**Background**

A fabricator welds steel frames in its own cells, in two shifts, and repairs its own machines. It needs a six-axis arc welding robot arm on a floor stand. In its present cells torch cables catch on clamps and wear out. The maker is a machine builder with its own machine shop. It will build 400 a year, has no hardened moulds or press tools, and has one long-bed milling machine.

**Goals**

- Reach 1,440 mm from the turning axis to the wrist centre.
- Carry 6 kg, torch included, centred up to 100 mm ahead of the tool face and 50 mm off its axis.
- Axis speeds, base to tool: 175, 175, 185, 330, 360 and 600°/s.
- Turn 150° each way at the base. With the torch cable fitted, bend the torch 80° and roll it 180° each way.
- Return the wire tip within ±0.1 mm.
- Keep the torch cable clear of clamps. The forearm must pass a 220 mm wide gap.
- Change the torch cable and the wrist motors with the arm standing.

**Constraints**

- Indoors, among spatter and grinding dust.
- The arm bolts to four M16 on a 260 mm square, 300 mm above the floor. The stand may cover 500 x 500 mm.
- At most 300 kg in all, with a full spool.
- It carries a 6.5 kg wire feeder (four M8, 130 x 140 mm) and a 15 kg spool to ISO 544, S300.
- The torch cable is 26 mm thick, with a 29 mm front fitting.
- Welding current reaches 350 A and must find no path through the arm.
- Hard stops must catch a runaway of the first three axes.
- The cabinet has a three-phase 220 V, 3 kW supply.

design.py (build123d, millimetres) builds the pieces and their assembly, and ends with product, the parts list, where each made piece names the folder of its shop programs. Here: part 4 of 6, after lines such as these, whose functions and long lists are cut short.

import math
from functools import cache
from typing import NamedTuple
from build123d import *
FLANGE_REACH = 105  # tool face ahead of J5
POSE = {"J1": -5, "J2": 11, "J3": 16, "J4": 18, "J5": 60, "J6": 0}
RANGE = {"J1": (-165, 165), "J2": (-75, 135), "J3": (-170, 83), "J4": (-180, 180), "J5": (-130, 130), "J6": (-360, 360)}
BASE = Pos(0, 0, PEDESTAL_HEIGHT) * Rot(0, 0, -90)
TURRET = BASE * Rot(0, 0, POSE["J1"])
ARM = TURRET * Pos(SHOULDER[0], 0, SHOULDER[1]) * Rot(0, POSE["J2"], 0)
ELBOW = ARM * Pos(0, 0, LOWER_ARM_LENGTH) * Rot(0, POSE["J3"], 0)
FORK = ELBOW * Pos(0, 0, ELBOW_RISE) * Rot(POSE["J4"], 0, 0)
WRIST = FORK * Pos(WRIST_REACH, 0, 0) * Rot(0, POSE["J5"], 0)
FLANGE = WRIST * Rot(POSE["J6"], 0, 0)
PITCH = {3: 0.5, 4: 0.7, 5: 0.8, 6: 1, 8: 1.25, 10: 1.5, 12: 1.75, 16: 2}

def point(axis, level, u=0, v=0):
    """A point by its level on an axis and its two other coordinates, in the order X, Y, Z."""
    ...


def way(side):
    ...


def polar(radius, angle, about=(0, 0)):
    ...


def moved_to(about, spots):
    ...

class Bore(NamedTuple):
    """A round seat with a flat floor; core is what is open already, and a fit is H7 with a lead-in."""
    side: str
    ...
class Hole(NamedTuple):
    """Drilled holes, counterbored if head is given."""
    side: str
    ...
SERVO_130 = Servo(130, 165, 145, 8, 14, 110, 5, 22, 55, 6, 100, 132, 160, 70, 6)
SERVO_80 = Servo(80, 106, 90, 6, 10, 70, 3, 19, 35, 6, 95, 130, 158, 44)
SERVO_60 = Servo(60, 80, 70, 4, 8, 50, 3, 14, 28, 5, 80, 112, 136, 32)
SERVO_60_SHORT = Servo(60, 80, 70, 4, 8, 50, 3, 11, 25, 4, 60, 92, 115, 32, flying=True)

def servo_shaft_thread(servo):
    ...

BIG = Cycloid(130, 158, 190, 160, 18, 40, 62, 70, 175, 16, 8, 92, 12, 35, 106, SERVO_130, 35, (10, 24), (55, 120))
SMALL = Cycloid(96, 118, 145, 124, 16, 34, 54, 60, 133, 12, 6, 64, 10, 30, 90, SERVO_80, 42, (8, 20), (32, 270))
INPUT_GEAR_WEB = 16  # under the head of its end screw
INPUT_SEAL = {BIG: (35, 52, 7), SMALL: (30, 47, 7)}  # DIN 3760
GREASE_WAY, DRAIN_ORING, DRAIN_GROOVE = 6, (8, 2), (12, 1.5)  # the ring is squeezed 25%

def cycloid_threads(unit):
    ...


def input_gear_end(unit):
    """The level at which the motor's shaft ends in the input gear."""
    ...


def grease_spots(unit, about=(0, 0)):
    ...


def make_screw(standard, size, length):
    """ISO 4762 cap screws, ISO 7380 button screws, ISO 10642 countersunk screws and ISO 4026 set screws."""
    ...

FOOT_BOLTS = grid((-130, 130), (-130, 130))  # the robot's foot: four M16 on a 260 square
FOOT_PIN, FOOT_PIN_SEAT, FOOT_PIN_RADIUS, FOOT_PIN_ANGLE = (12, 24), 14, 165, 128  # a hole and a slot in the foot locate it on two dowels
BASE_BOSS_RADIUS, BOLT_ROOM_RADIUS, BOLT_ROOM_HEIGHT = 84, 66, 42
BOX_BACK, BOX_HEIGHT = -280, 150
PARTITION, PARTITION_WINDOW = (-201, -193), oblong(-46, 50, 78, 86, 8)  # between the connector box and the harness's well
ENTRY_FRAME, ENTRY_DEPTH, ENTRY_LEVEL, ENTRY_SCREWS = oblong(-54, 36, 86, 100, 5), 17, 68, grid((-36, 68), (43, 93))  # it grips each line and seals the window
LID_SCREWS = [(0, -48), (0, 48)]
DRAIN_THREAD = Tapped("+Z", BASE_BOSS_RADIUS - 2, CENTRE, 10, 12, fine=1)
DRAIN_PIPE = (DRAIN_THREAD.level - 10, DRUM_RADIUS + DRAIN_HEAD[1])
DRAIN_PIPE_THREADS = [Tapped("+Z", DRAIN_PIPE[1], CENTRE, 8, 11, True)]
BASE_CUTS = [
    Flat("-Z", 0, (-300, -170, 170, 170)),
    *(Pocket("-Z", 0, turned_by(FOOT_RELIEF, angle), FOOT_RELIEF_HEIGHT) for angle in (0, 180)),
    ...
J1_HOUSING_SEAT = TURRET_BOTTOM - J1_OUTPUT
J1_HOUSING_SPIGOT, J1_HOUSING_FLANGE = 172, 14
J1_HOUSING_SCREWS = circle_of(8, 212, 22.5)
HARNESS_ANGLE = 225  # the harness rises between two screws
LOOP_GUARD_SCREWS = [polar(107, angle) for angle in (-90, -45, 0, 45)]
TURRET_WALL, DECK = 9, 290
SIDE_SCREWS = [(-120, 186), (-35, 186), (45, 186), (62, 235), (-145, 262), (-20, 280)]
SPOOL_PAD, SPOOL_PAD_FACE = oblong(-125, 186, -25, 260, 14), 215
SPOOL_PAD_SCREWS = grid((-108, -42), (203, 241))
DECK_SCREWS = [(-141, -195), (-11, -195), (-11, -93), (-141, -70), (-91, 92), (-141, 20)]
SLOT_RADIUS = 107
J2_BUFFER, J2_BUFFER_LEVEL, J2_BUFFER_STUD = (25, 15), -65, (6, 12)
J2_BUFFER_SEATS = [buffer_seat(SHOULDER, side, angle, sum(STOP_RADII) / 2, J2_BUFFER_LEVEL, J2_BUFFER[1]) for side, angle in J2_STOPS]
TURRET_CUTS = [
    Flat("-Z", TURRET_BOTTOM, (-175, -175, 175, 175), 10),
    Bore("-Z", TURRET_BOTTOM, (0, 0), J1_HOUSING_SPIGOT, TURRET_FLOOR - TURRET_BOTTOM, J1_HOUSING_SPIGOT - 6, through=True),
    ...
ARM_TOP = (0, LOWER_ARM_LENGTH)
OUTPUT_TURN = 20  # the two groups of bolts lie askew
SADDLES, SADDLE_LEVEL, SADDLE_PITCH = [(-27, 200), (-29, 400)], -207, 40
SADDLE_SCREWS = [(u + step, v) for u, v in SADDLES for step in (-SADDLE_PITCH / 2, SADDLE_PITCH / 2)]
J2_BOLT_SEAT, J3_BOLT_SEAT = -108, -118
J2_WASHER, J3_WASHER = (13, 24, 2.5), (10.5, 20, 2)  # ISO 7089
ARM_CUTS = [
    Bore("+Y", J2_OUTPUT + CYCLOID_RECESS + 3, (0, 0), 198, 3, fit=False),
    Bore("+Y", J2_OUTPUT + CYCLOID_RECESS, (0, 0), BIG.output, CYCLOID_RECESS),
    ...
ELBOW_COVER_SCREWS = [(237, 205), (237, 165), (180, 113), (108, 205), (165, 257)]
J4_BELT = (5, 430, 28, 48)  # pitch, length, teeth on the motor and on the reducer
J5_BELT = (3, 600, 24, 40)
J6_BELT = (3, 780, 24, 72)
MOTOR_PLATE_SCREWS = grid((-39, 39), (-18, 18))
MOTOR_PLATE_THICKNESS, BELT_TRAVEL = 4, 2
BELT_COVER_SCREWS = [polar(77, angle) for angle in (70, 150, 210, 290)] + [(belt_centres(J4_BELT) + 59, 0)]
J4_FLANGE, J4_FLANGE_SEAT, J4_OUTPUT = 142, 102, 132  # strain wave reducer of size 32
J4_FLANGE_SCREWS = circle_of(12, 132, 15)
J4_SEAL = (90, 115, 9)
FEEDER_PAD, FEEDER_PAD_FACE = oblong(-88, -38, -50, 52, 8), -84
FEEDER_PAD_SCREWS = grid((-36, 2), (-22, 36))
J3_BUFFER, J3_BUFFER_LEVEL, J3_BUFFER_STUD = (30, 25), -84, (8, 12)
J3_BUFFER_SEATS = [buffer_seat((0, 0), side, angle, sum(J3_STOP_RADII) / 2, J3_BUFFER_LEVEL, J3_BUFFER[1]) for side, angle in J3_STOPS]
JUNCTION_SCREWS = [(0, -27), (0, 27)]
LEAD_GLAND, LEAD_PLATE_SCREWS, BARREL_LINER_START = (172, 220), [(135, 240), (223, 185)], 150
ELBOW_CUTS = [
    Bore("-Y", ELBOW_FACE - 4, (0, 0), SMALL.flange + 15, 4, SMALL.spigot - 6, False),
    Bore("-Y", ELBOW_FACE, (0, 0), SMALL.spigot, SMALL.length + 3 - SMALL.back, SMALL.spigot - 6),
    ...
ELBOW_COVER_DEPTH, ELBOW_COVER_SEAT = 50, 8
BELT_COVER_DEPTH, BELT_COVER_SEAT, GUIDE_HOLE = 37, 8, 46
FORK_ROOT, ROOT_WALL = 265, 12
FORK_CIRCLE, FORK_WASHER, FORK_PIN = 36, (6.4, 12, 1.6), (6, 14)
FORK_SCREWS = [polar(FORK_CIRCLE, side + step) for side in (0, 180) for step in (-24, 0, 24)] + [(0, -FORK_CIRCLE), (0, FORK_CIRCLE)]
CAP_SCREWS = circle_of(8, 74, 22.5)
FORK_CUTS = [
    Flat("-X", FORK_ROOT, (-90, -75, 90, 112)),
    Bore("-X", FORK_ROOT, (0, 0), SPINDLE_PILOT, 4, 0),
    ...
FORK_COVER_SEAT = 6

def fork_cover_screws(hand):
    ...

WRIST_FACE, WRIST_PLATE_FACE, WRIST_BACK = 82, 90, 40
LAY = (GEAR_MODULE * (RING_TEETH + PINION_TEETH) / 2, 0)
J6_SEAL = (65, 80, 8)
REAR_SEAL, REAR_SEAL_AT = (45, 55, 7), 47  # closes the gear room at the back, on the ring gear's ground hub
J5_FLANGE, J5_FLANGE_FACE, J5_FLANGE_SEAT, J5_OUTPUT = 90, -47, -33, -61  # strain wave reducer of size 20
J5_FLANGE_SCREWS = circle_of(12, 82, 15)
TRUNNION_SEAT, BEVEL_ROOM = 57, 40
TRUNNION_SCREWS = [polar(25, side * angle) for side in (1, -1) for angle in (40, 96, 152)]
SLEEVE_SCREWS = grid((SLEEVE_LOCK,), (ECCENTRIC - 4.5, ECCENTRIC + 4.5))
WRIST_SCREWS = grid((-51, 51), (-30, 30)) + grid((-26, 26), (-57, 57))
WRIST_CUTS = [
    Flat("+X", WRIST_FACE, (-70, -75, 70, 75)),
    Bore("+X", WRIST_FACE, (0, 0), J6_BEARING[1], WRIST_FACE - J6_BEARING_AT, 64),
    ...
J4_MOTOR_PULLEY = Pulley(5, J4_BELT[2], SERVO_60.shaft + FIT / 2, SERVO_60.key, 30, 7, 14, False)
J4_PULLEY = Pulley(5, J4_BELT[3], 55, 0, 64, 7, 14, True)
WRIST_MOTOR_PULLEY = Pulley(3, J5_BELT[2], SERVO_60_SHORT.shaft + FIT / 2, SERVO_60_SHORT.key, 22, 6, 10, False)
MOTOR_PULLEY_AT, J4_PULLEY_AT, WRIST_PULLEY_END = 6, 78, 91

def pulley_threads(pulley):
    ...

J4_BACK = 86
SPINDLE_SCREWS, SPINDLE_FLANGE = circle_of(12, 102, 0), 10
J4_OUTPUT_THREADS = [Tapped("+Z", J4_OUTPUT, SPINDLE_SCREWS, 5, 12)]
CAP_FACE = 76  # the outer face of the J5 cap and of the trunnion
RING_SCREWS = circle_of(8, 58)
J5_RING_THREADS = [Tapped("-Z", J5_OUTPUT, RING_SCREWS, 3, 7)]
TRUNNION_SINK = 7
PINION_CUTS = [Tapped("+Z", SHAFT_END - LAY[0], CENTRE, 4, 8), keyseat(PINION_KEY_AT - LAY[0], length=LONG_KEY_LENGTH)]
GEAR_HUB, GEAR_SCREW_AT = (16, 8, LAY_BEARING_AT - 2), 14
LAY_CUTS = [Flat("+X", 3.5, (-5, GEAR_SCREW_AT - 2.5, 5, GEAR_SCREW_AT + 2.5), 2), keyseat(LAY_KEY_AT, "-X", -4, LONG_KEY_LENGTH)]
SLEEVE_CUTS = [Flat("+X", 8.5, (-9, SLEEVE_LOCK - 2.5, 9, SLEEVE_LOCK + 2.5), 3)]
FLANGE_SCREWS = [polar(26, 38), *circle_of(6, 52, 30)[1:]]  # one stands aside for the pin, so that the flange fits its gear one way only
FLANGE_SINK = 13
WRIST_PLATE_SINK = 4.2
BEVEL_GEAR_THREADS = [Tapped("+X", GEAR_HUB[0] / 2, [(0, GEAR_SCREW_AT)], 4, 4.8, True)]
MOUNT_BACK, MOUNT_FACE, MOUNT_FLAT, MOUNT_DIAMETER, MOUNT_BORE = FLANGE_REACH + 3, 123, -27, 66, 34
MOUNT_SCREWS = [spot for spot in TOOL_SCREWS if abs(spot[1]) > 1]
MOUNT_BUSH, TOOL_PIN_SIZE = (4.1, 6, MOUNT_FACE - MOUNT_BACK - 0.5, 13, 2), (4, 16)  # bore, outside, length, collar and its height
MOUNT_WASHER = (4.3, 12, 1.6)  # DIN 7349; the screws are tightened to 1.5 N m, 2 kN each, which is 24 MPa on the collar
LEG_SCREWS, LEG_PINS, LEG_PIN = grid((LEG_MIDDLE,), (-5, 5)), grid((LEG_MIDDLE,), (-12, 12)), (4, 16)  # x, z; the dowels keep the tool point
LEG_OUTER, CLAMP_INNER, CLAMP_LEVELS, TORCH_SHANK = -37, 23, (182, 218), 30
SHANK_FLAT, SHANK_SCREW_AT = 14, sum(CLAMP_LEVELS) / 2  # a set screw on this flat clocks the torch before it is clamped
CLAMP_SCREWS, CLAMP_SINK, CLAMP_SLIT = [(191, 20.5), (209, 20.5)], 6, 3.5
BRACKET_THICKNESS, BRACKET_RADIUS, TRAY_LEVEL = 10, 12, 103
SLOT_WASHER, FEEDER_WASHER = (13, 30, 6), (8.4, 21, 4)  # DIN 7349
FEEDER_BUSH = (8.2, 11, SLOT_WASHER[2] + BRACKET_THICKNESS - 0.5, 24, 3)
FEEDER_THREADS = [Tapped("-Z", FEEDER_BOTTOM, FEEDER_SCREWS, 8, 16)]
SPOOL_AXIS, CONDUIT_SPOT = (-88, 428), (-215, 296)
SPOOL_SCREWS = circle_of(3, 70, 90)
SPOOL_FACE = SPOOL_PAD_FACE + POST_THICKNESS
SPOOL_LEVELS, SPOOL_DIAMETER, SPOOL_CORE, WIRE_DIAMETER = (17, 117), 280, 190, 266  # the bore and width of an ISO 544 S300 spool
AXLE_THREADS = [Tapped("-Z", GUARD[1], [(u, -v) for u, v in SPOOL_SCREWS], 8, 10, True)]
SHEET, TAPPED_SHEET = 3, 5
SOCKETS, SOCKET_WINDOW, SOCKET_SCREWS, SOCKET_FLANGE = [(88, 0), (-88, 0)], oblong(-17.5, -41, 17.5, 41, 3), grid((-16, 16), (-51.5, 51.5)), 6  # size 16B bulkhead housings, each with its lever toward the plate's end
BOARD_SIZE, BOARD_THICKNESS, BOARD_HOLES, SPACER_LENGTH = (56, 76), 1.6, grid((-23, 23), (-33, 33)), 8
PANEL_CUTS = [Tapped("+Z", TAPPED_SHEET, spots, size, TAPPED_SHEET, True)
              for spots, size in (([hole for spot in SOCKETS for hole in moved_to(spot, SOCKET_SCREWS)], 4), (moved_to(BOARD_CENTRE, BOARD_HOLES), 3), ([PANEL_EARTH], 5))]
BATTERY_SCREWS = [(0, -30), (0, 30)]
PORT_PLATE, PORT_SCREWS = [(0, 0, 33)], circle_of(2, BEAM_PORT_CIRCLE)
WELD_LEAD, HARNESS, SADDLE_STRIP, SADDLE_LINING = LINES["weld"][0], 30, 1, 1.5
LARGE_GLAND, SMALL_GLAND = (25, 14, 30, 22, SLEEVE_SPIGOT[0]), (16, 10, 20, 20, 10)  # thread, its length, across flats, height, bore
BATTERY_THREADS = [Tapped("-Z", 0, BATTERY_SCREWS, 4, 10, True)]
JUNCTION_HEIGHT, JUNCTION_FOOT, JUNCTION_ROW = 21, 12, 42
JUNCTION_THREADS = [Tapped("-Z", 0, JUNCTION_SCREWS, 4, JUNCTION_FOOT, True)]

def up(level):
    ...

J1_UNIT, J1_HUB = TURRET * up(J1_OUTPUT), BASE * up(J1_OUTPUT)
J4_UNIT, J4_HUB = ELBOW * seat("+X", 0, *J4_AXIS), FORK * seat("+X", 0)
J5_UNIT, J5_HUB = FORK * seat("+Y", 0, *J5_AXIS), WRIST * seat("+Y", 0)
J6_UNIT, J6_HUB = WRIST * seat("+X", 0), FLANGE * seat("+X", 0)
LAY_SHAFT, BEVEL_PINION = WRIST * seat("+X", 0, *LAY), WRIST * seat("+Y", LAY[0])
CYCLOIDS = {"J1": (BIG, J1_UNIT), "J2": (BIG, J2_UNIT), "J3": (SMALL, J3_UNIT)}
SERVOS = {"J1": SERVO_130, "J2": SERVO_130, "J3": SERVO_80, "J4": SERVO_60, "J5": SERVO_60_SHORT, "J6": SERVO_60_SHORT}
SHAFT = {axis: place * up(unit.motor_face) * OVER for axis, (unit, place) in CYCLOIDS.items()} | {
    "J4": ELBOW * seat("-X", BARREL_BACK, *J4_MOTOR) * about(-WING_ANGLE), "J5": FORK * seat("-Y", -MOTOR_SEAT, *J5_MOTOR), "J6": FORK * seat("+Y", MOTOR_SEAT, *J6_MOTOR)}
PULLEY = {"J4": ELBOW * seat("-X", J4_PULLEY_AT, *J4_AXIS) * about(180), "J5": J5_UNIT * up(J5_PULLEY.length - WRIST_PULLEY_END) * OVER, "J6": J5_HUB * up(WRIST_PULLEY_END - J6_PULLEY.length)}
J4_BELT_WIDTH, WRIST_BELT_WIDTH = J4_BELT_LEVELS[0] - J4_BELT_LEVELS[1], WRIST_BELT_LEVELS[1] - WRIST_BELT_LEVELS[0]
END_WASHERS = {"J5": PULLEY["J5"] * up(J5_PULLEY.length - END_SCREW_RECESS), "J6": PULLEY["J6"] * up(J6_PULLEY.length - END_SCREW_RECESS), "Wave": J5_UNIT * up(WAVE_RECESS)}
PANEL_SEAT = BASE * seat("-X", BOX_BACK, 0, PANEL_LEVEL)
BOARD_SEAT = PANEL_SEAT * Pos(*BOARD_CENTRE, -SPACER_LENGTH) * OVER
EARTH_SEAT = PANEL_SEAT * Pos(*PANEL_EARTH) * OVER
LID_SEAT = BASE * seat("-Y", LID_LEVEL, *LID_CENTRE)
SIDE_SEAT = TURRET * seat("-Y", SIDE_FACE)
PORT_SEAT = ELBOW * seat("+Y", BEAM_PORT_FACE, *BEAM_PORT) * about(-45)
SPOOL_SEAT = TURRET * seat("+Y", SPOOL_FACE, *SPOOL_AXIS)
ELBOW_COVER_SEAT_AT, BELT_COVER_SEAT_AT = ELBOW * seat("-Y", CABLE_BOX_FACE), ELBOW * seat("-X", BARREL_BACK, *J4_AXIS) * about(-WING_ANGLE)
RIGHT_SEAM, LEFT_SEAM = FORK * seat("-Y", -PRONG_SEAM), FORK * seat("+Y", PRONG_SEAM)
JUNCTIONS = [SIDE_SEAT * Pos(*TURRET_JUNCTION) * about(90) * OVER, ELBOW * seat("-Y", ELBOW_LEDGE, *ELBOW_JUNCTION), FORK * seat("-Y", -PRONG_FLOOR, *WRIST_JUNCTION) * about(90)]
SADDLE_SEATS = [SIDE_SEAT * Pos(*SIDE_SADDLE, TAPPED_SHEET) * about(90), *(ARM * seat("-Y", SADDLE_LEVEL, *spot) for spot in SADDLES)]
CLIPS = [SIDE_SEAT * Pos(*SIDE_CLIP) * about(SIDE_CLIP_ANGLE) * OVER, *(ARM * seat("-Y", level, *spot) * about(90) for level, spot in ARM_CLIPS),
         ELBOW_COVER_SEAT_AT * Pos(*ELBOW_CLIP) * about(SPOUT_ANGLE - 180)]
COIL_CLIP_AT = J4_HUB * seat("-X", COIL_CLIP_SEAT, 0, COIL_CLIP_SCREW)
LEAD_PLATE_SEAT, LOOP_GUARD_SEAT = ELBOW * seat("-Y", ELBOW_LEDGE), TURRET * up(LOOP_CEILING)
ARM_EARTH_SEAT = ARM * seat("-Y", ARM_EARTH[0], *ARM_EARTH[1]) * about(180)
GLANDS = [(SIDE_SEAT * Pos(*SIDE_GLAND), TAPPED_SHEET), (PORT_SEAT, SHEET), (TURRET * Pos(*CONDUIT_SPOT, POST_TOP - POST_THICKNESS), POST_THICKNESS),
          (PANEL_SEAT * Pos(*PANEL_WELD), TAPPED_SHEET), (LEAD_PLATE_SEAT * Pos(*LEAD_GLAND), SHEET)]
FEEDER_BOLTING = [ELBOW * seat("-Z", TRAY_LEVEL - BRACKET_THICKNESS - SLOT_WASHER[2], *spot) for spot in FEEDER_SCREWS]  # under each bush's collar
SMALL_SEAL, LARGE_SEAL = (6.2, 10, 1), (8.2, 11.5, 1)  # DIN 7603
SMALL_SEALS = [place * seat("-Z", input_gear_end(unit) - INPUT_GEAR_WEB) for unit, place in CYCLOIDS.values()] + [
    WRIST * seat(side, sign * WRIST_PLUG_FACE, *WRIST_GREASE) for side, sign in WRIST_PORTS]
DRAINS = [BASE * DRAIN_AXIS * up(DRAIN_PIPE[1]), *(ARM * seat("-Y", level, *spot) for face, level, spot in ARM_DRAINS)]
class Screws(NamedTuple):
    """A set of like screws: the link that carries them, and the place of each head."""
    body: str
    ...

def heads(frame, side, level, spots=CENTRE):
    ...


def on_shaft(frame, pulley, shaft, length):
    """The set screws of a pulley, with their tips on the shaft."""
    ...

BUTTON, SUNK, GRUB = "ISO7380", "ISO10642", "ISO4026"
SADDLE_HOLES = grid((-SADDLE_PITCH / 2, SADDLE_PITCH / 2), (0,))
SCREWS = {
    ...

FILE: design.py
    "Entry frame screw": Screws("base", 5, 25, heads(BASE, "-X", PARTITION[0] - ENTRY_DEPTH, ENTRY_SCREWS)),
    "Socket screw": Screws("base", 4, 10, heads(PANEL_SEAT, "+Z", TAPPED_SHEET + SOCKET_FLANGE, PANEL_CUTS[0].spots)),
    "Board screw": Screws("base", 3, 14, heads(BOARD_SEAT, "+Z", BOARD_THICKNESS, BOARD_HOLES)),
    "Earth screw": Screws("base", 5, 6, heads(EARTH_SEAT, "+Z", 1)),
    "Battery screw": Screws("base", 4, 12, heads(LID_SEAT, "+Z", SHEET, BATTERY_SCREWS), BUTTON),
    "Lid screw": Screws("base", 4, 10, heads(LID_SEAT, "+Z", SHEET, LID_SCREWS), BUTTON),
    "J1 output screw": Screws("base", 12, 50, heads(BASE, "-Z", BOLT_ROOM_HEIGHT + 2, BIG.output_holes())),
    "J1 drain plug": Screws("base", 8, 10, heads(DRAINS[0], "+Z", LARGE_SEAL[2])),
    "Loop guard screw": Screws("turret", 5, 25, heads(LOOP_GUARD_SEAT, "-Z", 0, LOOP_GUARD_SCREWS), SUNK),
    "J1 housing screw": Screws("turret", 10, 30, heads(J1_UNIT, "-Z", J1_HOUSING_SEAT - J1_HOUSING_FLANGE, J1_HOUSING_SCREWS)),
    "Side plate screw": Screws("turret", 5, 12, heads(SIDE_SEAT, "+Z", TAPPED_SHEET, SIDE_SCREWS), BUTTON),
    "Deck plate screw": Screws("turret", 5, 12, heads(TURRET, "+Z", DECK + SHEET, DECK_SCREWS), BUTTON),
    "Turret junction screw": Screws("turret", 4, 14, heads(JUNCTIONS[0], "-Z", -TAPPED_SHEET, JUNCTION_SCREWS), BUTTON),
    "Turret clip screw": Screws("turret", 5, 6, heads(CLIPS[0], "+Z", SADDLE_STRIP), BUTTON),
    "Turret saddle screw": Screws("turret", 5, 6, heads(SADDLE_SEATS[0], "+Z", SADDLE_STRIP, SADDLE_HOLES), BUTTON),
    "Spool post screw": Screws("turret", 8, 20, heads(TURRET, "+Y", SPOOL_FACE, SPOOL_PAD_SCREWS)),
    "Spool axle screw": Screws("turret", 8, 20, heads(TURRET, "-Y", SPOOL_PAD_FACE, moved_to(SPOOL_AXIS, SPOOL_SCREWS)), BUTTON),
    "J2 output screw": Screws("lower arm", 12, 45, heads(ARM, "-Y", J2_BOLT_SEAT - J2_WASHER[2], BIG.output_holes(turn=OUTPUT_TURN))),
    "J3 output screw": Screws("lower arm", 10, 35, heads(ARM, "-Y", J3_BOLT_SEAT - J3_WASHER[2], SMALL.output_holes(ARM_TOP, OUTPUT_TURN))),
    "Arm saddle screw": Screws("lower arm", 5, 8, heads(ARM, "-Y", SADDLE_LEVEL - SADDLE_STRIP, SADDLE_SCREWS), BUTTON),
    "Arm clip screw": Screws("lower arm", 5, 8, [place * up(SADDLE_STRIP) for place in CLIPS[1:3]], BUTTON),
    "Arm drain plug": Screws("lower arm", 8, 10, [place * up(LARGE_SEAL[2]) for place in DRAINS[1:]]),
    "Arm earth screw": Screws("lower arm", 5, 8, heads(ARM_EARTH_SEAT, "+Z", 1)),
    "Lead plate screw": Screws("elbow", 4, 10, heads(LEAD_PLATE_SEAT, "+Z", SHEET, LEAD_PLATE_SCREWS), BUTTON),
    "J4 case screw": Screws("elbow", 5, 25, heads(J4_UNIT, "-Z", J4_BACK, J4_FLANGE_SCREWS)),
    "Elbow junction screw": Screws("elbow", 4, 18, heads(JUNCTIONS[1], "+Z", JUNCTION_FOOT, JUNCTION_SCREWS)),
    "Elbow clip screw": Screws("elbow", 5, 8, heads(CLIPS[3], "+Z", SADDLE_STRIP), BUTTON),
    "Port plate screw": Screws("elbow", 4, 10, heads(PORT_SEAT, "+Z", SHEET, PORT_SCREWS), BUTTON),
    "Elbow cover screw": Screws("elbow", 4, 16, heads(ELBOW_COVER_SEAT_AT, "+Z", ELBOW_COVER_SEAT, ELBOW_COVER_SCREWS)),
    "Belt cover screw": Screws("elbow", 4, 14, heads(BELT_COVER_SEAT_AT, "+Z", BELT_COVER_SEAT, BELT_COVER_SCREWS)),
    "Bracket screw": Screws("elbow", 8, 25, heads(ELBOW, "-X", FEEDER_PAD_FACE - BRACKET_THICKNESS, FEEDER_PAD_SCREWS)),
    "Feeder screw": Screws("elbow", 8, 45, [place * up(FEEDER_BUSH[4] + FEEDER_WASHER[2]) for place in FEEDER_BOLTING]),
    "J4 pulley screw": Screws("J4 input", 4, 5, on_shaft(PULLEY["J4"], J4_PULLEY, J4_PULLEY.bore - 1, 5), GRUB),
    "J4 motor pulley screw": Screws("J4 rotor", 4, 8, on_shaft(SHAFT["J4"] * up(MOTOR_PULLEY_AT), J4_MOTOR_PULLEY, SERVO_60.shaft, 8), GRUB),
    "Spindle screw": Screws("fork", 5, 20, heads(J4_HUB, "+Z", J4_OUTPUT + SPINDLE_FLANGE, SPINDLE_SCREWS)),
    "Coil clip screw": Screws("fork", 4, 5, heads(COIL_CLIP_AT, "+Z", SADDLE_STRIP)),
    "Fork screw": Screws("fork", 6, 25, heads(FORK, "+X", FORK_ROOT + ROOT_WALL + FORK_WASHER[2], FORK_SCREWS)),
    "Wrist junction screw": Screws("fork", 4, 20, heads(JUNCTIONS[2], "+Z", JUNCTION_FOOT, JUNCTION_SCREWS)),
    "J5 cap screw": Screws("fork", 4, 12, heads(J5_UNIT, "-Z", -CAP_FACE, CAP_SCREWS), BUTTON),
    "J5 ring screw": Screws("fork", 3, 20, heads(J5_UNIT, "-Z", -CAP_FACE, RING_SCREWS)),
    "Right cover screw": Screws("fork", 4, 14, heads(RIGHT_SEAM, "+Z", FORK_COVER_SEAT, fork_cover_screws(1))),
    "Left cover screw": Screws("fork", 4, 14, heads(LEFT_SEAM, "+Z", FORK_COVER_SEAT, fork_cover_screws(-1))),
    "J5 flange screw": Screws("wrist", 4, 20, heads(J5_HUB, "-Z", J5_FLANGE_FACE, J5_FLANGE_SCREWS)),
    "Trunnion screw": Screws("wrist", 4, 20, heads(J5_HUB, "+Z", CAP_FACE - TRUNNION_SINK, TRUNNION_SCREWS)),
    "Sleeve screw": Screws("wrist", 4, 8, heads(WRIST, "+Y", LAY[0] + SLEEVE_CUTS[0].level + 8, SLEEVE_SCREWS), GRUB),
    "Wrist plate screw": Screws("wrist", 4, 12, heads(J6_UNIT, "+Z", WRIST_PLATE_FACE - WRIST_PLATE_SINK, WRIST_SCREWS)),
    "Wrist grease plug": Screws("wrist", 6, 8, [place * up(SMALL_SEAL[2]) for place in SMALL_SEALS[3:]]),
    "Bevel gear screw": Screws("lay shaft", 4, 5, heads(LAY_SHAFT, "+X", LAY_CUTS[0].level + 5, [(0, GEAR_SCREW_AT)]), GRUB),
    "Flange screw": Screws("flange", 4, 20, heads(J6_HUB, "+Z", FLANGE_REACH - FLANGE_SINK, FLANGE_SCREWS)),
    "Torch ring screw": Screws("flange", 4, 30, heads(J6_HUB, "+Z", MOUNT_FACE + MOUNT_BUSH[4] + MOUNT_WASHER[2], MOUNT_SCREWS)),
    "Torch arm screw": Screws("flange", 5, 20, heads(FLANGE, "-Y", LEG_OUTER, LEG_SCREWS)),
    "Torch clamp screw": Screws("flange", 5, 30, heads(FLANGE, "+Y", CLAMP_INNER - CLAMP_SINK, CLAMP_SCREWS)),
    "Torch set screw": Screws("flange", 5, 8, heads(FLANGE, "+Y", SHANK_FLAT + 8, [(SHANK_SCREW_AT, 0)]), GRUB),
}
CARRIER = {"J1": "turret", "J2": "turret", "J3": "elbow", "J4": "elbow", "J5": "fork", "J6": "fork"}  # the link on which each motor stands
for axis, (unit, place) in CYCLOIDS.items():
    big, servo = unit is BIG, unit.servo
    SCREWS[f"{axis} case screw"] = Screws(CARRIER[axis], unit.screw, 35 if big else 30, heads(place, "-Z", unit.front, unit.holes()))
    SCREWS[f"{axis} motor screw"] = Screws(CARRIER[axis], servo.screw, 30 if big else 20, heads(SHAFT[axis], "-Z", -servo.flange, servo.holes))
    SCREWS[f"{axis} gear screw"] = Screws(f"{axis} rotor", 6, 30, heads(place, "-Z", input_gear_end(unit) - INPUT_GEAR_WEB - SMALL_SEAL[2]))
    SCREWS[f"{axis} grease plug"] = Screws(CARRIER[axis], 8, 10, heads(place, "+Z", unit.motor_face + LARGE_SEAL[2], grease_spots(unit)))
for axis in ("J4", "J5", "J6"):
    SCREWS[f"{axis} motor screw"] = Screws(CARRIER[axis], 4, 12, heads(SHAFT[axis], "-Z", -SERVO_60.flange, SERVO_60.holes))
    SCREWS[f"{axis} plate screw"] = Screws(CARRIER[axis], 4, 10, heads(SHAFT[axis], "+Z", MOTOR_PLATE_THICKNESS, MOTOR_PLATE_SCREWS))
for axis in ("J5", "J6"):
    SCREWS[f"{axis} motor pulley screw"] = Screws(f"{axis} rotor", 3, 5, on_shaft(SHAFT[axis] * up(MOTOR_PULLEY_AT), WRIST_MOTOR_PULLEY, SERVO_60_SHORT.shaft, 5), GRUB)
for name, place in END_WASHERS.items():
    SCREWS[f"{name} end screw"] = Screws("J6 input" if name == "J6" else "J5 input", 4, 8, heads(place, "+Z", 1), BUTTON)


def screw(name):
    return make_screw(SCREWS[name].standard, SCREWS[name].size, SCREWS[name].length)


# ---------------------------------------------------------------- pieces
BLUE, BLACK, STEEL = "#1668c4 paint", "black paint", "steel"
COPIES = {name: len(row.places) for name, row in SCREWS.items()} | {
    "Foot washer": 4, "Foot pin": 2, "Board spacer": 4, "J2 buffer": 2, "J3 buffer": 2, "J5 shaft bearing inner": 2, "J5 shaft bearing outer": 2, "Small gland": 2,
    "J2 washer": 6, "J3 washer": 6, "Fork washer": len(FORK_SCREWS), "Insulating bush": 4, "Torch bush": 4, "Torch arm pin": 2, "Guard bush": 3,
    "Slot washer": 4, "Feeder washer": 4, "Torch washer": 4, "Lead bush": 2, "Loop guard spacer": len(LOOP_GUARD_SCREWS)}
MOTOR_PARTS = ("stator", "rotor", "brake", "encoder")
SERVO_NAMES = {
    SERVO_130: ("AC servo motor 130 frame, 2 kW, 6.4 N m, 3000 rpm (4500 at most), absolute encoder, 24 V brake 12 N m", (5200, 1900, 1500, 400)),
    SERVO_80: ("AC servo motor 80 frame, 750 W, 2.4 N m, 3000 rpm (5000 at most), absolute encoder, 24 V brake 3.2 N m", (1900, 850, 650, 150)),
    SERVO_60: ("AC servo motor 60 frame, 400 W, 1.3 N m, 3000 rpm (6000 at most), absolute encoder, 24 V brake 1.5 N m", (950, 400, 380, 70)),
    SERVO_60_SHORT: ("AC servo motor 60 frame, 200 W, 0.64 N m, 3000 rpm (6000 at most), absolute encoder, 24 V brake 1.5 N m", (700, 250, 380, 70))}
CYCLOID_NAMES = {BIG: ("cycloidal reducer size 60, ratio 121, 600 N m, with main bearing", (3500, 5200, 400)),
                 SMALL: ("cycloidal reducer size 25, ratio 121, 245 N m, with main bearing", (1800, 2700, 220))}
J4_REDUCER = "hollow strain wave reducer size 32, bore 46, ratio 50, with crossed roller bearing"
J5_REDUCER = "strain wave reducer size 20, ratio 50, with crossed roller bearing"
TORCH, FEEDER, SPOOL_BRAKE = "air-cooled robot welding torch 350 A with collision sensor", "four-roll wire feeder 24 V 90 W with gas valve", "spool hub with friction brake"
BEVEL_SET = "straight bevel gear set, module 1, 15 to 30 teeth, pinion on its shaft, hardened and lapped as a pair"
WEAR_STRIP_NAME = "self-adhesive polyamide wear strip, 1 mm"


def copies(names):
    """The copies of the pieces in a list with commas; a name with its number stands for that copy alone."""
    return [copy for name in names.split(", ") for copy in ([name] if name.rpartition("-")[2].isdigit() else [f"{name}-{k + 1}" for k in range(COPIES.get(name, 1))])]


def made(name, material, finish):
    return {name: {"folder": name.lower().replace(" ", "_"), "material": material, "finish": finish}}


def bought(name, sold_as, grams, finish=STEEL, material="steel", cuts=(), threads=()):
    tapped = [thread for cut in cuts for thread in cut.threads()] + list(threads)
    return {name: {"bought": sold_as, "grams": grams, "finish": finish, "material": material} | ({"threads": tapped} if tapped else {})}


def thread(male, size, pitch, start, end):
    return [{"male": male, "d": size, "pitch": pitch, "from": [0, 0, start], "to": [0, 0, end]}]


def rings(name, sold_as, grams):
    return bought(f"{name} inner", sold_as, 0.4 * grams) | bought(f"{name} outer", sold_as, 0.6 * grams)


def lip_seal(name, size):
    return bought(name, "lip seal DIN 3760 {} x {} x {}, NBR".format(*size), round(size[1] * size[2] / 25), "black rubber", "rubber NBR")

def pieces():
    table = {name: {"bought": f"{row.standard} M{row.size}x{row.length}", "finish": "blackened steel" if row.standard != BUTTON else "zinc steel"} for name, row in SCREWS.items()}
    for material, finish, names in (
            ("cast iron", BLUE, "Base"), ("cast iron", "cast iron", "J1 gear housing"), ("ductile iron", BLUE, "Turret"),
            ("aluminium A356", BLUE, "Lower arm, Elbow housing, Elbow cover, Belt cover, Fork, Right fork cover, Left fork cover, Wrist body"),
            ("mild steel S235", "#4a4d50 paint", "Pedestal top, Pedestal column, Pedestal foot"),
            ("mild steel S235", BLACK, "Side plate, Deck plate, Port plate, Lead plate, Feeder bracket, Feeder cheek, Spool post"), ("structural steel S355", STEEL, "J1 stop pin"),
            ("mild steel S235", BLUE, "Battery lid"), ("mild steel S235", "zinc steel", "Motor plate, Connector plate"), ("steel C45", STEEL, "J4 spindle, J5 cap, Trunnion, Lay sleeve"),
            ("alloy steel 42CrMo4", STEEL, "J5 shaft, Tool flange, Lay shaft, Ring gear"),
            ("aluminium 6061-T6", "aluminium", "J4 pulley, J4 motor pulley, J5 pulley, J6 pulley, Wrist motor pulley, Torch ring, Torch arm"),
            ("aluminium 6061-T6", BLACK, "Wrist plate"), ("acetal (POM)", "white plastic", "Guide tube, Wrist liner, Loop guard"),
            ("phenolic laminate", "brown plastic", "Insulating flange, Insulating pad"), ("FR4", "green plastic", "Battery board")):
        for name in names.split(", "):
            table |= made(name, material, finish)
    for name, cuts in (("J4 pulley", pulley_threads(J4_PULLEY)), ("J4 motor pulley", pulley_threads(J4_MOTOR_PULLEY)), ("Wrist motor pulley", pulley_threads(WRIST_MOTOR_PULLEY))):
        table[name]["threads"] = [thread for cut in cuts for thread in cut.threads()]
    for axis, servo in SERVOS.items():
        sold_as, masses = SERVO_NAMES[servo]
        for part, grams in zip(MOTOR_PARTS, masses):
            table |= bought(f"{axis} motor {part}", sold_as, grams, STEEL if part == "rotor" else BLACK, cuts=servo_shaft_thread(servo) * (part == "rotor"))
    for axis, (unit, place) in CYCLOIDS.items():
        sold_as, (case, output, gear) = CYCLOID_NAMES[unit]
        table |= bought(f"{axis} reducer case", sold_as, case, BLUE) | bought(f"{axis} reducer output", sold_as, output, cuts=cycloid_threads(unit))
        table |= bought(f"{axis} input gear", sold_as, gear) | lip_seal(f"{axis} input seal", INPUT_SEAL[unit])
        table |= {f"{axis} O-ring": {"bought": "ORING {}x{}".format(*unit.oring)}, f"{axis} output pin": {"bought": "ISO2338 {}x{}".format(*unit.pin)}}
    for axis, belt, width in (("J4", J4_BELT, J4_BELT_WIDTH), ("J5", J5_BELT, WRIST_BELT_WIDTH), ("J6", J6_BELT, WRIST_BELT_WIDTH)):
        table |= bought(f"{axis} belt", f"toothed belt HTD {belt[1]}-{belt[0]}M-{width:g}, {belt[0]} mm pitch", 20, "black rubber", "rubber CR")
    for row in (
            bought("J4 reducer case", J4_REDUCER, 1000, "blackened steel"), bought("J4 reducer output", J4_REDUCER, 1500, cuts=J4_OUTPUT_THREADS), bought("J4 wave generator", J4_REDUCER, 700),
            bought("J5 reducer ring", J5_REDUCER, 330, cuts=J5_RING_THREADS), bought("J5 reducer flange", J5_REDUCER, 450), bought("J5 wave generator", J5_REDUCER, 130),
            rings("J4 bearing", "ball bearing 6818-2RS 90 x 115 x 13", 280), rings("J5 bearing", "ball bearing 6812-2RS 60 x 78 x 10", 105),
            rings("J6 bearing", "crossed roller bearing RB6013 60 x 90 x 13", 300), rings("J5 shaft bearing", "flanged ball bearing F6800-2RS C3 10 x 19 x 5", 6),
            rings("J6 shaft bearing", "double-row angular contact ball bearing 3000-2RS C3 10 x 26 x 12", 25), lip_seal("J4 seal", J4_SEAL), lip_seal("J6 seal", J6_SEAL),
            lip_seal("J6 rear seal", REAR_SEAL), rings("Lay bearing", "ball bearing 688 8 x 16 x 5, radial play 8 to 13 um", 4),
            # The bevel gears come with their journals, bore, keyways and threads finished.
            bought("Bevel pinion", BEVEL_SET, 22, cuts=PINION_CUTS[:1]), bought("Bevel gear", BEVEL_SET, 30, cuts=BEVEL_GEAR_THREADS),
            bought("Lay needle bearing", "needle roller bearing NK 9/12, 9 x 16 x 12", 10), bought("Long key", "parallel key DIN 6885 A 3 x 3 x 12", 0.8),
            bought("Lay shim", "shim ring DIN 988 14 x 20 x 1", 1.2), bought("Bearing spacer", "ground spacer ring 10 x 13 x 9", 4),
            bought("J2 washer", "hardened washer ISO 7089 12, 300 HV", 6, "blackened steel"), bought("J3 washer", "hardened washer ISO 7089 10, 300 HV", 3.6, "blackened steel"),
            bought("Tool pin", "zirconia dowel pin 4 x 16", 1.2, "white plastic", "ceramic"), bought("Torch bush", "insulating shoulder bush for M4", 0.5, "brown plastic", "phenolic laminate"),
            bought("J1 felt ring", "self-adhesive felt strip 5 x 3.5", 5, "grey felt", "felt"), bought("Well liner", WEAR_STRIP_NAME, 75, "white plastic", "PA6"),
            bought("Entry frame", "split cable entry frame with four strain relief inserts, IP54", 140, "black plastic", "PA6"),
            bought("Slot grommet", "split oval grommet 20 x 56 for four cables", 15, "black rubber", "rubber NBR"),
            bought("Access plug", "push-in rubber blanking plug for a 13 mm hole", 1.5, "#1668c4 rubber", "rubber EPDM"),
            bought("Conduit sleeve", "bend protection sleeve for a 13 mm wire conduit", 45, "black rubber", "rubber NBR"),
            bought("Small sealing ring", "sealing ring DIN 7603 A 6 x 10", 0.4, "copper", "copper"), bought("Large sealing ring", "sealing ring DIN 7603 A 8 x 11.5", 0.5, "copper", "copper"),
            bought("Insulating bush", "insulating shoulder bush for M8", 3, "brown plastic", "phenolic laminate"), bought("Guard bush", "spacer ring 8.4 x 14 x 3", 2, "zinc steel"),
            bought("Harness clip", "rubber-lined cable clamp DIN 3016, 30 x 12", 14, "zinc steel"),
            bought("Cuff clip", "rubber-lined cable clamp DIN 3016, 34 x 12", 15, "zinc steel"), bought("Coil clip", "rubber-lined cable clamp DIN 3016, 13 x 12", 7, "zinc steel"),
            bought("Harness cuff", "rubber wrap 2 mm, 70 wide", 16, "#55524a rubber", "rubber NBR"), bought("Lead bush", "rubber cable sleeve 11 x 14 x 42 with a collar", 3, "black rubber", "rubber NBR"),
            bought("Barrel liner", WEAR_STRIP_NAME, 32, "white plastic", "PA6"), bought("Spindle liner", WEAR_STRIP_NAME, 9, "white plastic", "PA6"),
            bought("Loop guard spacer", "spacer sleeve 5.3 x 10 x 12", 5, "zinc steel"), bought("Slot washer", "heavy washer DIN 7349 M12", 27, "zinc steel"),
            bought("Feeder washer", "heavy washer DIN 7349 M8", 9, "zinc steel"), bought("Torch washer", "heavy washer DIN 7349 M4", 1.2, "zinc steel"),
            bought("J1 drain pipe", "grease extension pipe M10 x 1 to M8, 95 long, with thread sealant", 45, "zinc steel", cuts=DRAIN_PIPE_THREADS,
                   threads=thread(True, DRAIN_THREAD.size, DRAIN_THREAD.pitch, DRAIN_THREAD.level + 2, DRAIN_PIPE[0])),
            bought("Welding socket", "insulated in-line cable socket for a 70 mm2 welding lead, 400 A", 190, "black rubber", "brass"),
            bought("Key", "parallel key DIN 6885 A 3 x 3 x 6", 0.4), bought("Shim", "shim ring DIN 988 10 x 13 x 1", 0.4), bought("End washer", "washer DIN 9021 M4", 0.8),
            bought("J1 jacket", "polyurethane tube 19.5 x 24, 12 long", 2, "black plastic", "TPU"),
            bought("J3 buffer", "polyurethane bump stop 30 x 25, 92 Shore A, with M8 stud", 34, "black rubber", threads=thread(True, 8, PITCH[8], 0, -J3_BUFFER_STUD[1])),
            bought("J2 buffer", "polyurethane bump stop 25 x 15, 92 Shore A, with M6 stud", 16, "black rubber", threads=thread(True, 6, PITCH[6], 0, -J2_BUFFER_STUD[1])),
            bought("Power socket", "heavy-duty modular bulkhead socket size 16B, keyed, 500 V: 6 poles of 40 A, 20 poles of 16 A and earth", 260, "grey paint", "aluminium"),
            bought("Signal socket", "heavy-duty modular bulkhead socket size 16B, keyed: 54 poles of 10 A and a gas module", 240, "grey paint", "aluminium"),
            bought("Earth lug", "ring cable lug M5, 4 mm2", 2, "copper", "copper"),
            bought("Gland", "cable gland M25 x 1.5", 18, "black plastic", "PA6", threads=thread(True, 25, 1.5, 0, -14)),
            bought("Gland nut", "lock nut M25 x 1.5", 3, "black plastic", "PA6", threads=thread(False, 25, 1.5, 0, -5)),
            bought("Small gland", "cable gland M16 x 1.5", 8, "black plastic", "PA6", threads=thread(True, SMALL_GLAND[0], 1.5, 0, -SMALL_GLAND[1])),
            bought("Board spacer", "spacer sleeve 3.2 x 6 x 8", 0.2, "white plastic", "PA6"), bought("Saddle", "rubber-lined pipe saddle 16 mm, two holes", 10, "zinc steel"),
            bought("Battery", "encoder back-up battery, two ER14505 primary cells, 3.6 V 4.8 Ah, in holder", 60, "black plastic", "ABS", BATTERY_THREADS),
            bought("Turret junction", "keyed plug connector block, six ways, 32 A, IP67, with threaded foot", 90, "black plastic", "PA6", JUNCTION_THREADS),
            bought("Elbow junction", "keyed plug connector block, nine ways, 16 A, IP67", 90, "black plastic", "PA6"),
            bought("Wrist junction", "keyed plug connector block, four ways, 7 A", 35, "black plastic", "PA6"),
            bought("Torch socket", TORCH, 160, "black rubber", "brass"), bought("Collision sensor", TORCH, 620, "aluminium", "aluminium"), bought("Torch boot", TORCH, 40, "black rubber", "rubber"),
            bought("Neck holder", TORCH, 230, "brass", "brass"), bought("Torch neck", TORCH, 190, "black plastic", "copper"), bought("Gas nozzle", TORCH, 80, "#8a7a6a paint", "copper"),
            bought("Contact tip", TORCH, 12, "copper", "copper"), bought("Wire feeder", FEEDER, 6500, BLACK, cuts=FEEDER_THREADS),
            bought("Sensor plug", "in-line plug, two poles, keyed", 6, "#c0281e plastic", "PA6"),
            bought("Spool guard", "clear dust cover for a 300 mm wire spool", 800, "clear", "PC"),
            bought("Spool axle", SPOOL_BRAKE, 420, "black plastic", cuts=AXLE_THREADS),
            bought("Spool hub", SPOOL_BRAKE, 190, "black plastic", "PA6", threads=thread(True, 48, 3, SPOOL_LEVELS[1], SPOOL_LEVELS[1] + 14)),
            bought("Spool nut", "spool hub hand nut M48 x 3", 45, "black plastic", "PA6", threads=thread(False, 48, 3, SPOOL_LEVELS[1], SPOOL_LEVELS[1] + 14)),
            bought("Spool", "welding wire 1.2 mm, 15 kg, on its spool", 700, "black plastic", "PS"), bought("Wire coil", "welding wire 1.2 mm, 15 kg, on its spool", 15000, "copper")):
        table |= row
    for name in ("Barrel liner", "Spindle liner"):
        table[name]["flexible"] = True
    standard = {"Foot washer": "ISO7089 M16", "Fork washer": "ISO7089 M6", "Drain O-ring": "ORING {}x{}".format(*DRAIN_ORING)}
    standard |= {name: "ISO2338 {}x{}".format(*size) for name, size in (("Foot pin", FOOT_PIN), ("Fork pin", FORK_PIN), ("Torch arm pin", LEG_PIN))}
    return table | {name: {"bought": sold_as} for name, sold_as in standard.items()}


def tolerances():
    """Each casting is measured from a joint face; its spigot, bearing and dowel bores are held to H7, and closely placed where they line up or mesh."""
    table = {}
    for name, cuts, close in (("Base", BASE_CUTS, {"Z": 0.05}), ("Turret", TURRET_CUTS, {}), ("Lower arm", ARM_CUTS, {}), ("Elbow housing", ELBOW_CUTS, {"X": 0.06, "Y": 0.06}),
                              ("Fork", FORK_CUTS, {"Y": 0.05}), ("Wrist body", WRIST_CUTS, {"X": 0.03, "Y": 0.03})):
        seats = sorted((cut for cut in cuts if isinstance(cut, Bore) and cut.fit), key=lambda cut: cut.side[1] not in close)
        seats += [Bore(cut.side, cut.level, spot, cut.diameter, cut.depth) for cut in cuts if isinstance(cut, Hole) and cut.reamed for spot in cut.spots]
        middles = [point(cut.side, cut.level, *cut.spot) - way(cut.side) * cut.depth / 2 for cut in seats]
        face = point(seats[0].side, seats[0].level, *polar(seats[0].diameter / 2 + 2, 90, seats[0].spot))
        table[name] = {"general": "ISO 2768-mK", "datums": [list(face), list(middles[0])],
                       "features": [{"at": list(middle), "d": cut.diameter, "size": "H7", "position": close.get(cut.side[1], 0.1), "ra": 1.6} for cut, middle in zip(seats, middles)]}
    table["Wrist body"]["features"].append({"at": list(point("+Y", TRUNNION_SEAT, *polar(25, 180))), "place": 0.05})
    return table | {"together": [["Torch ring", "Torch arm"]]}


# ---------------------------------------------------------------- bodies and joints
def motor(axis, parts=MOTOR_PARTS):
    return ", ".join(f"{axis} motor {part}" for part in parts)


def sealing_rings(axis):
    number = int(axis[1])
    return f"Small sealing ring-{number}", f"Large sealing ring-{2 * number - 1}, Large sealing ring-{2 * number}"


def bodies():
    table = {
        "base": "Base, Pedestal top, Pedestal column, Pedestal foot, Foot washer, Foot pin, J1 reducer output, J1 output pin, J1 felt ring, Well liner, Entry frame, "
                "Connector plate, Power socket, Signal socket, Earth lug-1, Battery board, Board spacer, Battery lid, Battery, Welding socket, Gland-4, Gland nut-4, "
                "J1 drain pipe, Drain O-ring-1, Large sealing ring-7",
        "turret": "Turret, J1 gear housing, J1 reducer case, J1 O-ring, J1 input seal, J1 stop pin, J1 jacket, Slot grommet, J2 reducer case, J2 O-ring, J2 input seal, J2 buffer, Side plate, Deck plate, Turret junction, "
                  "Saddle-1, Harness clip-1, Gland-1, Gland nut-1, Gland-3, Gland nut-3, Conduit sleeve-1, Spool post, Spool guard, Guard bush, Spool axle, Loop guard, Loop guard spacer",
        "lower arm": "Lower arm, J2 washer, J3 washer, J2 reducer output, J3 reducer output, J2 output pin, J3 output pin, Saddle-2, Saddle-3, Harness clip-2, Cuff clip-1, Harness cuff-1, Earth lug-2, "
                     "Drain O-ring-2, Drain O-ring-3, Large sealing ring-8, Large sealing ring-9",
        "elbow": "Elbow housing, J3 reducer case, J3 O-ring, J3 input seal, J3 buffer, J4 reducer case, J4 bearing outer, J4 seal, Motor plate-1, J4 belt, Belt cover, Elbow cover, "
                 "Lead plate, Gland-5, Gland nut-5, Barrel liner, Slot washer, Feeder washer, Harness cuff-2, "
                 "Elbow junction, Cuff clip-2, Port plate, Gland-2, Gland nut-2, Small gland, Feeder bracket, Feeder cheek, Insulating pad, Insulating bush, Wire feeder, Conduit sleeve-2",
        "fork": "Fork, J4 reducer output, J4 spindle, Guide tube, J4 bearing inner, Motor plate-2, Motor plate-3, J5 belt, J6 belt, J5 reducer ring, J5 cap, J5 shaft bearing outer, "
                "J5 bearing outer, Fork washer, Fork pin, Access plug, Wrist junction, Right fork cover, Left fork cover, Spindle liner, Coil clip, Lead bush",
        "wrist": "Wrist body, Wrist plate, J5 reducer flange, Trunnion, J5 bearing inner, J6 shaft bearing outer, Lay bearing outer, Lay needle bearing, Lay sleeve, J6 bearing outer, J6 seal, "
                 "J6 rear seal, Wrist liner, Lay shim, Small sealing ring-4, Small sealing ring-5",
        "flange": "Tool flange, Ring gear, J6 bearing inner, Tool pin, Insulating flange, Torch bush, Torch washer, Torch ring, Torch arm, Torch arm pin, "
                  "Torch socket, Collision sensor, Torch boot, Neck holder, Torch neck, Gas nozzle, Contact tip, Sensor plug",
        "J1 rotor": "J1 input gear", "J2 rotor": "J2 input gear", "J3 rotor": "J3 input gear",
        "J4 input": "J4 wave generator, J4 pulley", "J4 rotor": "J4 motor pulley",
        "J5 input": "J5 wave generator, J5 shaft, J5 shaft bearing inner, Bearing spacer, J5 pulley, Key-1, Key-2, Shim-1, End washer-1, End washer-3", "J5 rotor": "Wrist motor pulley-1",
        "lay shaft": "Lay shaft, Lay bearing inner, Long key-1, Bevel gear",
        "J6 input": "Bevel pinion, J6 shaft bearing inner, J6 pulley, Long key-2, Shim-2, Shim-3, End washer-2", "J6 rotor": "Wrist motor pulley-2",
        "spool": "Spool hub, Spool nut, Spool, Wire coil"}
    table = {body: copies(names) for body, names in table.items()}
    for axis, link in CARRIER.items():
        table[link] += copies(motor(axis, ("stator", "brake", "encoder")))
        table[f"{axis} rotor"] += copies(f"{axis} motor rotor")
    for axis in CYCLOIDS:
        small, large = sealing_rings(axis)
        table[f"{axis} rotor"] += copies(small)
        table[CARRIER[axis]] += copies(large)
    for name, row in SCREWS.items():
        table[row.body] += copies(name)
    return table


def spot_in(frame, *position):
    return [round(value, 4) for value in (frame * Pos(*position)).position]


def heading(frame, side):
    direction = way(side) if isinstance(side, str) else Vector(side).normalized()
    return [round(value, 6) for value in (frame * Pos(direction)).position - frame.position]


def hinge(name, on, moves, frame, level=0):
    travel = {"range": [limit - POSE[name] for limit in RANGE[name]]} if name in RANGE else {}
    return {"name": name, "type": "hinge", "on": on, "moves": moves, "at": spot_in(frame, 0, 0, level), "axis": heading(frame, "+Z")} | travel


def drive(axis, rated, peak, speed):
    return {"joint": axis, "by": [f"{axis} motor stator-1", f"{axis} motor rotor-1"], "rated": rated, "peak": peak, "speed": speed, "brake": True}


# ---------------------------------------------------------------- order of assembly
def steps(*moves):
    """A set of screws goes in along its own axes, any other name alone starts a group, and the rest is (what, frame, side it comes from, travel)."""
    order = []
    for move in moves:
        if isinstance(move, dict):
            order.append(move)
        elif isinstance(move, tuple):
            what, frame, side, travel = move
            order += [what] * isinstance(what, dict)
            order.append({"put": ["@" + what["group"]] if isinstance(what, dict) else copies(what), "from": heading(frame, side), "travel": travel})
        elif move in SCREWS:
            ways = {}
            for copy, place in zip(copies(move), SCREWS[move].places):
                ways.setdefault(tuple(heading(place, "+Z")), []).append(copy)
            order += [{"put": together, "from": list(side), "travel": SCREWS[move].length + 2} for side, together in ways.items()]
        else:
            order.append({"put": copies(move)})
    return order


def by_way_of(names, frame, *legs):
    """The straight moves (side, travel) that take a piece from its place to the outside."""
    return {"put": copies(names), "path": [[travel * value for value in heading(frame, side)] for side, travel in legs]}


def group(name, *moves):
    return {"group": name, "steps": steps(*moves)}


def laid_on(names, how):
    # An O-ring is stretched into its groove; a belt is slipped over its pulleys with the motor slid in, and then tensioned
    return {"put": copies(names), "in_place": how}


def gland_steps(number):
    frame = GLANDS[number - 1][0]
    return (f"Gland-{number}", frame, "+Z", 20), (f"Gland nut-{number}", frame, "-Z", 14)


def cycloid_steps(axis):
    """The dowel is pressed into the bare reducer, whose output stands on the anvil; then seal, reducer and motor go into the housing that is there."""
    (unit, place), (small, large) = CYCLOIDS[axis], sealing_rings(axis)
    reducer = group(f"{axis} reducer", f"{axis} reducer case, {axis} reducer output", (f"{axis} output pin", place, "-Z", 16), laid_on(f"{axis} O-ring", "opened"))
    servo = group(f"{axis} motor", motor(axis), (f"{axis} input gear", place, "-Z", 60), (small, place, "-Z", 35), f"{axis} gear screw")
    return ((f"{axis} input seal", place, "+Z", 50), (reducer, place, "-Z", 90), f"{axis} case screw", (large, place, "+Z", 10), f"{axis} grease plug",
            (servo, place, "+Z", 140), f"{axis} motor screw")


def belt_motor_steps(axis, plate, pulley):
    servo = group(f"{axis} motor", motor(axis), (plate, SHAFT[axis], "+Z", 32), f"{axis} motor screw", (pulley, SHAFT[axis], "+Z", 26), f"{axis} motor pulley screw")
    return (servo, SHAFT[axis], "+Z", 160), f"{axis} plate screw"


def driven_pulley_steps(axis, number, key):
    frame = PULLEY[axis]
    return (f"Shim-{number}", frame, "+Z", 18), by_way_of(key, frame, ("+X", 2.5), ("+Z", 20)), (f"{axis} pulley", frame, "+Z", 18), (f"End washer-{number}", frame, "+Z", 8), f"{axis} end screw"


def order():
    j1_drive = group("J1 drive", "J1 gear housing", *cycloid_steps("J1"))
    panel = group("connector panel", "Connector plate", ("Power socket, Signal socket", PANEL_SEAT, "+Z", 28), "Socket screw",
                  *gland_steps(4), ("Earth lug-1", PANEL_SEAT, "-Z", 8), "Earth screw",
                  ("Board spacer", PANEL_SEAT, "-Z", 10), ("Battery board", PANEL_SEAT, "-Z", 25), "Board screw")
    lid = group("battery lid", "Battery lid", ("Battery", LID_SEAT, "-Z", 10), "Battery screw")
    side = group("side plate", "Side plate", ("Turret junction", SIDE_SEAT, "-Z", 10), "Turret junction screw", *gland_steps(1),
                 ("Harness clip-1", SIDE_SEAT, "-Z", 10), "Turret clip screw")
    base = group("base", "Base", ("Well liner", BASE, "+Z", 145), ("J1 felt ring", BASE, "+Z", 10), ("Entry frame", BASE, "-X", 90), "Entry frame screw",
                 ("Drain O-ring-1", BASE, "+Z", 10), ("J1 drain pipe", DRAINS[0], "+Z", 85), ("Large sealing ring-7", DRAINS[0], "+Z", 10), "J1 drain plug")
    turret = group("turret", "Turret", by_way_of("Slot grommet", TURRET, ("+Z", 24), ((*polar(-1, HARNESS_ANGLE), 0), SLOT_RADIUS), ("-Z", 60)), (j1_drive, TURRET, "-Z", 200), "J1 housing screw",
                   ("J1 stop pin", TURRET, "-Z", 55), ("J1 jacket", TURRET, "-Z", 30), ("Loop guard spacer", TURRET, "-Z", 55), ("Loop guard", TURRET, "-Z", 55), "Loop guard screw",
                   (base, BASE, "-Z", 110), "J1 output screw")
    j4_drive = group("J4 drive", "J4 reducer case, J4 reducer output, J4 wave generator",
                     (group("spindle", "J4 spindle", ("Guide tube", J4_HUB, "-Z", 25), ("Fork pin", J4_HUB, "+Z", 12), ("Lead bush", J4_HUB, "-Z", 42)), J4_HUB, "+Z", 100), "Spindle screw",
                     laid_on("Spindle liner", "wound"), ("Coil clip", COIL_CLIP_AT, "+Z", 35), "Coil clip screw")
    arm = group("lower arm", "Lower arm", ("Drain O-ring-2, Drain O-ring-3", ARM, "+Y", 10), ("Large sealing ring-8, Large sealing ring-9", ARM, "-Y", 40), "Arm drain plug")
    elbow = group("elbow", "Elbow housing", *cycloid_steps("J3"), *((copy, ELBOW * place, "+Z", 16) for copy, place in zip(copies("J3 buffer"), J3_BUFFER_SEATS)),
                  laid_on("Barrel liner", "opened"), (j4_drive, J4_UNIT, "-Z", 200), "J4 case screw",
                  ("J4 bearing inner, J4 bearing outer", J4_UNIT, "+Z", 32), ("J4 seal", J4_UNIT, "+Z", 18), *belt_motor_steps("J4", "Motor plate-1", "J4 motor pulley"),
                  ("J4 pulley", J4_UNIT, "-Z", 40), "J4 pulley screw", laid_on("J4 belt", "wound"), ("Belt cover", J4_UNIT, "-Z", 45), "Belt cover screw",
                  ("Elbow junction", ELBOW, "-Y", 60), "Elbow junction screw", (group("port plate", "Port plate", *gland_steps(2)), PORT_SEAT, "+Z", 20), "Port plate screw",
                  ("Small gland", ELBOW, "-X", 15), (group("lead plate", "Lead plate", *gland_steps(5)), ELBOW, "-Y", 70), "Lead plate screw")
    lay_shaft = group("lay shaft", "Lay sleeve", ("Lay needle bearing", LAY_SHAFT, "+Z", 15), ("Lay shaft", LAY_SHAFT, "+Z", 50), ("Lay bearing inner, Lay bearing outer", LAY_SHAFT, "-Z", 22),
                      ("Long key-1", LAY_SHAFT, "-X", 5))
    spindle = group("hollow spindle", "Ring gear", ("J6 bearing inner, J6 bearing outer", J6_HUB, "+Z", 20),
                    ("Tool flange", J6_HUB, "+Z", 25), "Flange screw", ("Tool pin", J6_HUB, "+Z", 10))
    wrist = group("wrist", "Wrist body", ("Wrist liner", WRIST, "+X", 50), ("J6 rear seal", WRIST, "+X", 40),
                  ("Lay shim", WRIST, "+X", 65), (lay_shaft, WRIST, "+X", 80), by_way_of("Bevel gear", WRIST, ("-X", 15.5), ("+Y", 45)), "Bevel gear screw",
                  (spindle, WRIST, "+X", 50), "Sleeve screw", (group("wrist plate", "Wrist plate", ("J6 seal", WRIST, "+X", 12)), WRIST, "+X", 35), "Wrist plate screw",
                  ("Small sealing ring-4", WRIST, "+Z", 10), ("Small sealing ring-5", WRIST, "-Z", 10), "Wrist grease plug", ("J5 reducer flange, J5 reducer ring", WRIST, "-Y", 40), "J5 flange screw")
    cap = group("J5 cap", "J5 cap", ("J5 shaft bearing inner-1, J5 shaft bearing outer-1", J5_UNIT, "+Z", 8), ("Bearing spacer", J5_UNIT, "-Z", 15),
                ("J5 shaft bearing inner-2, J5 shaft bearing outer-2", J5_UNIT, "-Z", 8), ("J5 shaft", J5_UNIT, "+Z", 32), ("Key-1", J5_UNIT, "+X", 5),
                ("J5 wave generator", J5_UNIT, "+Z", 20), ("End washer-3", J5_UNIT, "+Z", 12), "Wave end screw")
    trunnion = group("trunnion", "Trunnion", ("J6 shaft bearing inner, J6 shaft bearing outer", J5_HUB, "-Z", 20),
                     (group("pinion", "Bevel pinion", ("Shim-3", J5_HUB, "+Z", 32)), J5_HUB, "-Z", 35), ("J5 bearing inner, J5 bearing outer", J5_HUB, "-Z", 26))
    fork = (("Fork", FORK, "+X", 20), ("Fork washer", FORK, "+X", 450), ("Fork screw", FORK, "+X", 450), ("Access plug", FORK, "+X", 12), (wrist, FORK, "+X", 120),
            (cap, FORK, "-Y", 55), "J5 ring screw", "J5 cap screw", (trunnion, FORK, "+Y", 35), "Trunnion screw",
            *driven_pulley_steps("J5", 1, "Key-2"), *driven_pulley_steps("J6", 2, "Long key-2"), *belt_motor_steps("J5", "Motor plate-2", "Wrist motor pulley-1"),
            *belt_motor_steps("J6", "Motor plate-3", "Wrist motor pulley-2"), ("Wrist junction", FORK, "-Y", 15), "Wrist junction screw", laid_on("J5 belt", "wound"), laid_on("J6 belt", "wound"),
            ("Right fork cover", FORK, "-Y", 20), "Right cover screw", ("Left fork cover", FORK, "+Y", 20), "Left cover screw")
    post = group("spool post", "Spool post", *gland_steps(3), ("Conduit sleeve-1", TURRET, "+Z", 20), ("Spool guard", SPOOL_SEAT, "+Z", 130), ("Guard bush", SPOOL_SEAT, "+Z", 10), ("Spool axle, Spool hub", SPOOL_SEAT, "+Z", 130), "Spool axle screw")
    feeder = group("feeder", "Feeder bracket", ("Feeder cheek", ELBOW, "-Y", 10), ("Insulating pad", ELBOW, "+Z", 10), ("Wire feeder", ELBOW, "+Z", 20),
                   ("Slot washer", ELBOW, "-Z", 10), ("Insulating bush", ELBOW, "-Z", 20), ("Feeder washer", ELBOW, "-Z", 10), "Feeder screw", ("Conduit sleeve-2", ELBOW, "-X", 20))
    foot_steps = [{"put": [copy], "path": [[0, 0, 45], [150 * v for v in heading(BASE, (*spot, 0))]]} for name in ("Foot washer", "Foot bolt") for copy, spot in zip(copies(name), FOOT_BOLTS)]
    return steps(
        "Pedestal foot", ("Pedestal column", BASE, "+Z", 20), ("Pedestal top", BASE, "+Z", 20), ("Foot pin", BASE, "+Z", 20), (turret, BASE, "+Z", 30), *foot_steps,
        (panel, PANEL_SEAT, "+Z", 100), "Connector plate screw", ("Welding socket", BASE, "-X", 30),
        (lid, LID_SEAT, "+Z", 30), "Lid screw", *cycloid_steps("J2"),
        *((copy, TURRET * place, "+Z", 16) for copy, place in zip(copies("J2 buffer"), J2_BUFFER_SEATS)),
        (side, SIDE_SEAT, "+Z", 30), "Side plate screw", ("Saddle-1", SIDE_SEAT, "+Z", 10), "Turret saddle screw", ("Deck plate", TURRET, "+Z", 10), "Deck plate screw",
        (arm, ARM, "-Y", 60), ("J2 washer", ARM, "-Y", 20), "J2 output screw", (elbow, ARM, "+Y", 60), ("J3 washer", ARM, "-Y", 20), "J3 output screw",
        ("Earth lug-2", ARM, "-Y", 60), "Arm earth screw", ("Harness clip-2, Cuff clip-1", ARM, "-Y", 60), laid_on("Harness cuff-1", "wound"), "Arm clip screw",
        ("Cuff clip-2", ELBOW, "-Y", 10), laid_on("Harness cuff-2", "wound"), "Elbow clip screw", ("Elbow cover", ELBOW, "-Y", 20), "Elbow cover screw",
        ("Saddle-2, Saddle-3", ARM, "-Y", 10), "Arm saddle screw", *fork, (feeder, ELBOW, "-X", 30), "Bracket screw",
        ("Insulating flange", FLANGE, "+X", 14), ("Torch ring", FLANGE, "+X", 12), ("Torch bush", FLANGE, "+X", 18), ("Torch washer", FLANGE, "+X", 10), "Torch ring screw",
        ("Torch arm", FLANGE, "-Y", 20), "Torch arm screw", ("Torch arm pin", FLANGE, "-Y", 20),
        ("Torch socket, Collision sensor, Torch boot, Neck holder, Torch neck, Gas nozzle, Contact tip", FLANGE, "+X", 100), "Torch set screw", "Torch clamp screw", ("Sensor plug", FLANGE, "+Z", 20),
        (post, SPOOL_SEAT, "+Z", 20), "Spool post screw", ("Spool, Wire coil", SPOOL_SEAT, "+Z", 125), ("Spool nut", SPOOL_SEAT, "+Z", 18))


# ---------------------------------------------------------------- cables
FRAMES = {"base": BASE, "turret": TURRET, "lower arm": ARM, "elbow": ELBOW, "fork": FORK, "wrist": WRIST, "flange": FLANGE}
SOCKET_BACK, SERVICE_BEND = BOX_BACK + 17, 24
# From the guard to the grommet each line dips and then climbs, well inside the stop: radius, angle, level, degrees turned (inward if negative), slope.
CLIMBS = {"power": [(104, 305, 125, 0, 0), (105, 263, 108, 0, 0)], "signal": [(117, 305, 124, 0, -0.1), (118, 259, 99, -12, 0)], "gas": [(117, 305, 112, 0, -0.2), (114, 259, 87, -8, 0)],
          "weld": [(130, 310, 116, 0, -0.35), (129, 266, 86, -8, -0.2), (112, 228, 98, -12, 0.8)]}
HARNESS_LEADS = (7, 6, 5, 6, 5, 4, 6, 5, 6, 5)  # the feeder's control lead, power and encoder leads of J3 to J6, and earth
# The wrist's leads make three turns round the spindle at J4's zero, in 805 of length. They would be tight on it at 710 with J4 at -180, and fill the barrel at 870 with J4 at 180.
COIL_START, COIL_END, COIL_RADII, COIL_STEPS, COIL_SPREAD = 130, -900, (52, 43), 17, 2.6


def via(body, x, y, z, side=None, frame=None):
    """A point of a cable on a link, and the way in which it passes if that is fixed."""
    frame = frame or FRAMES[body]
    return body, Vector(spot_in(frame, x, y, z)), Vector(heading(frame, side)) if side else None


def steered(route):
    """The route with a direction at every point."""
    points = []
    for k, (body, position, direction) in enumerate(route):
        if direction is None:
            before, after = route[max(k - 1, 0)][1], route[min(k + 1, len(route) - 1)][1]
            direction = sum(((b - a).normalized() for a, b in ((before, position), (position, after)) if a != b), Vector()).normalized()
        points.append((body, position, direction))
    return points


def cable(diameter, finish, *route):
    through = [[body, [round(value, 2) for value in position], [round(value, 3) for value in direction]] for body, position, direction in steered(route)]
    return {"d": diameter, "finish": finish, "through": through}
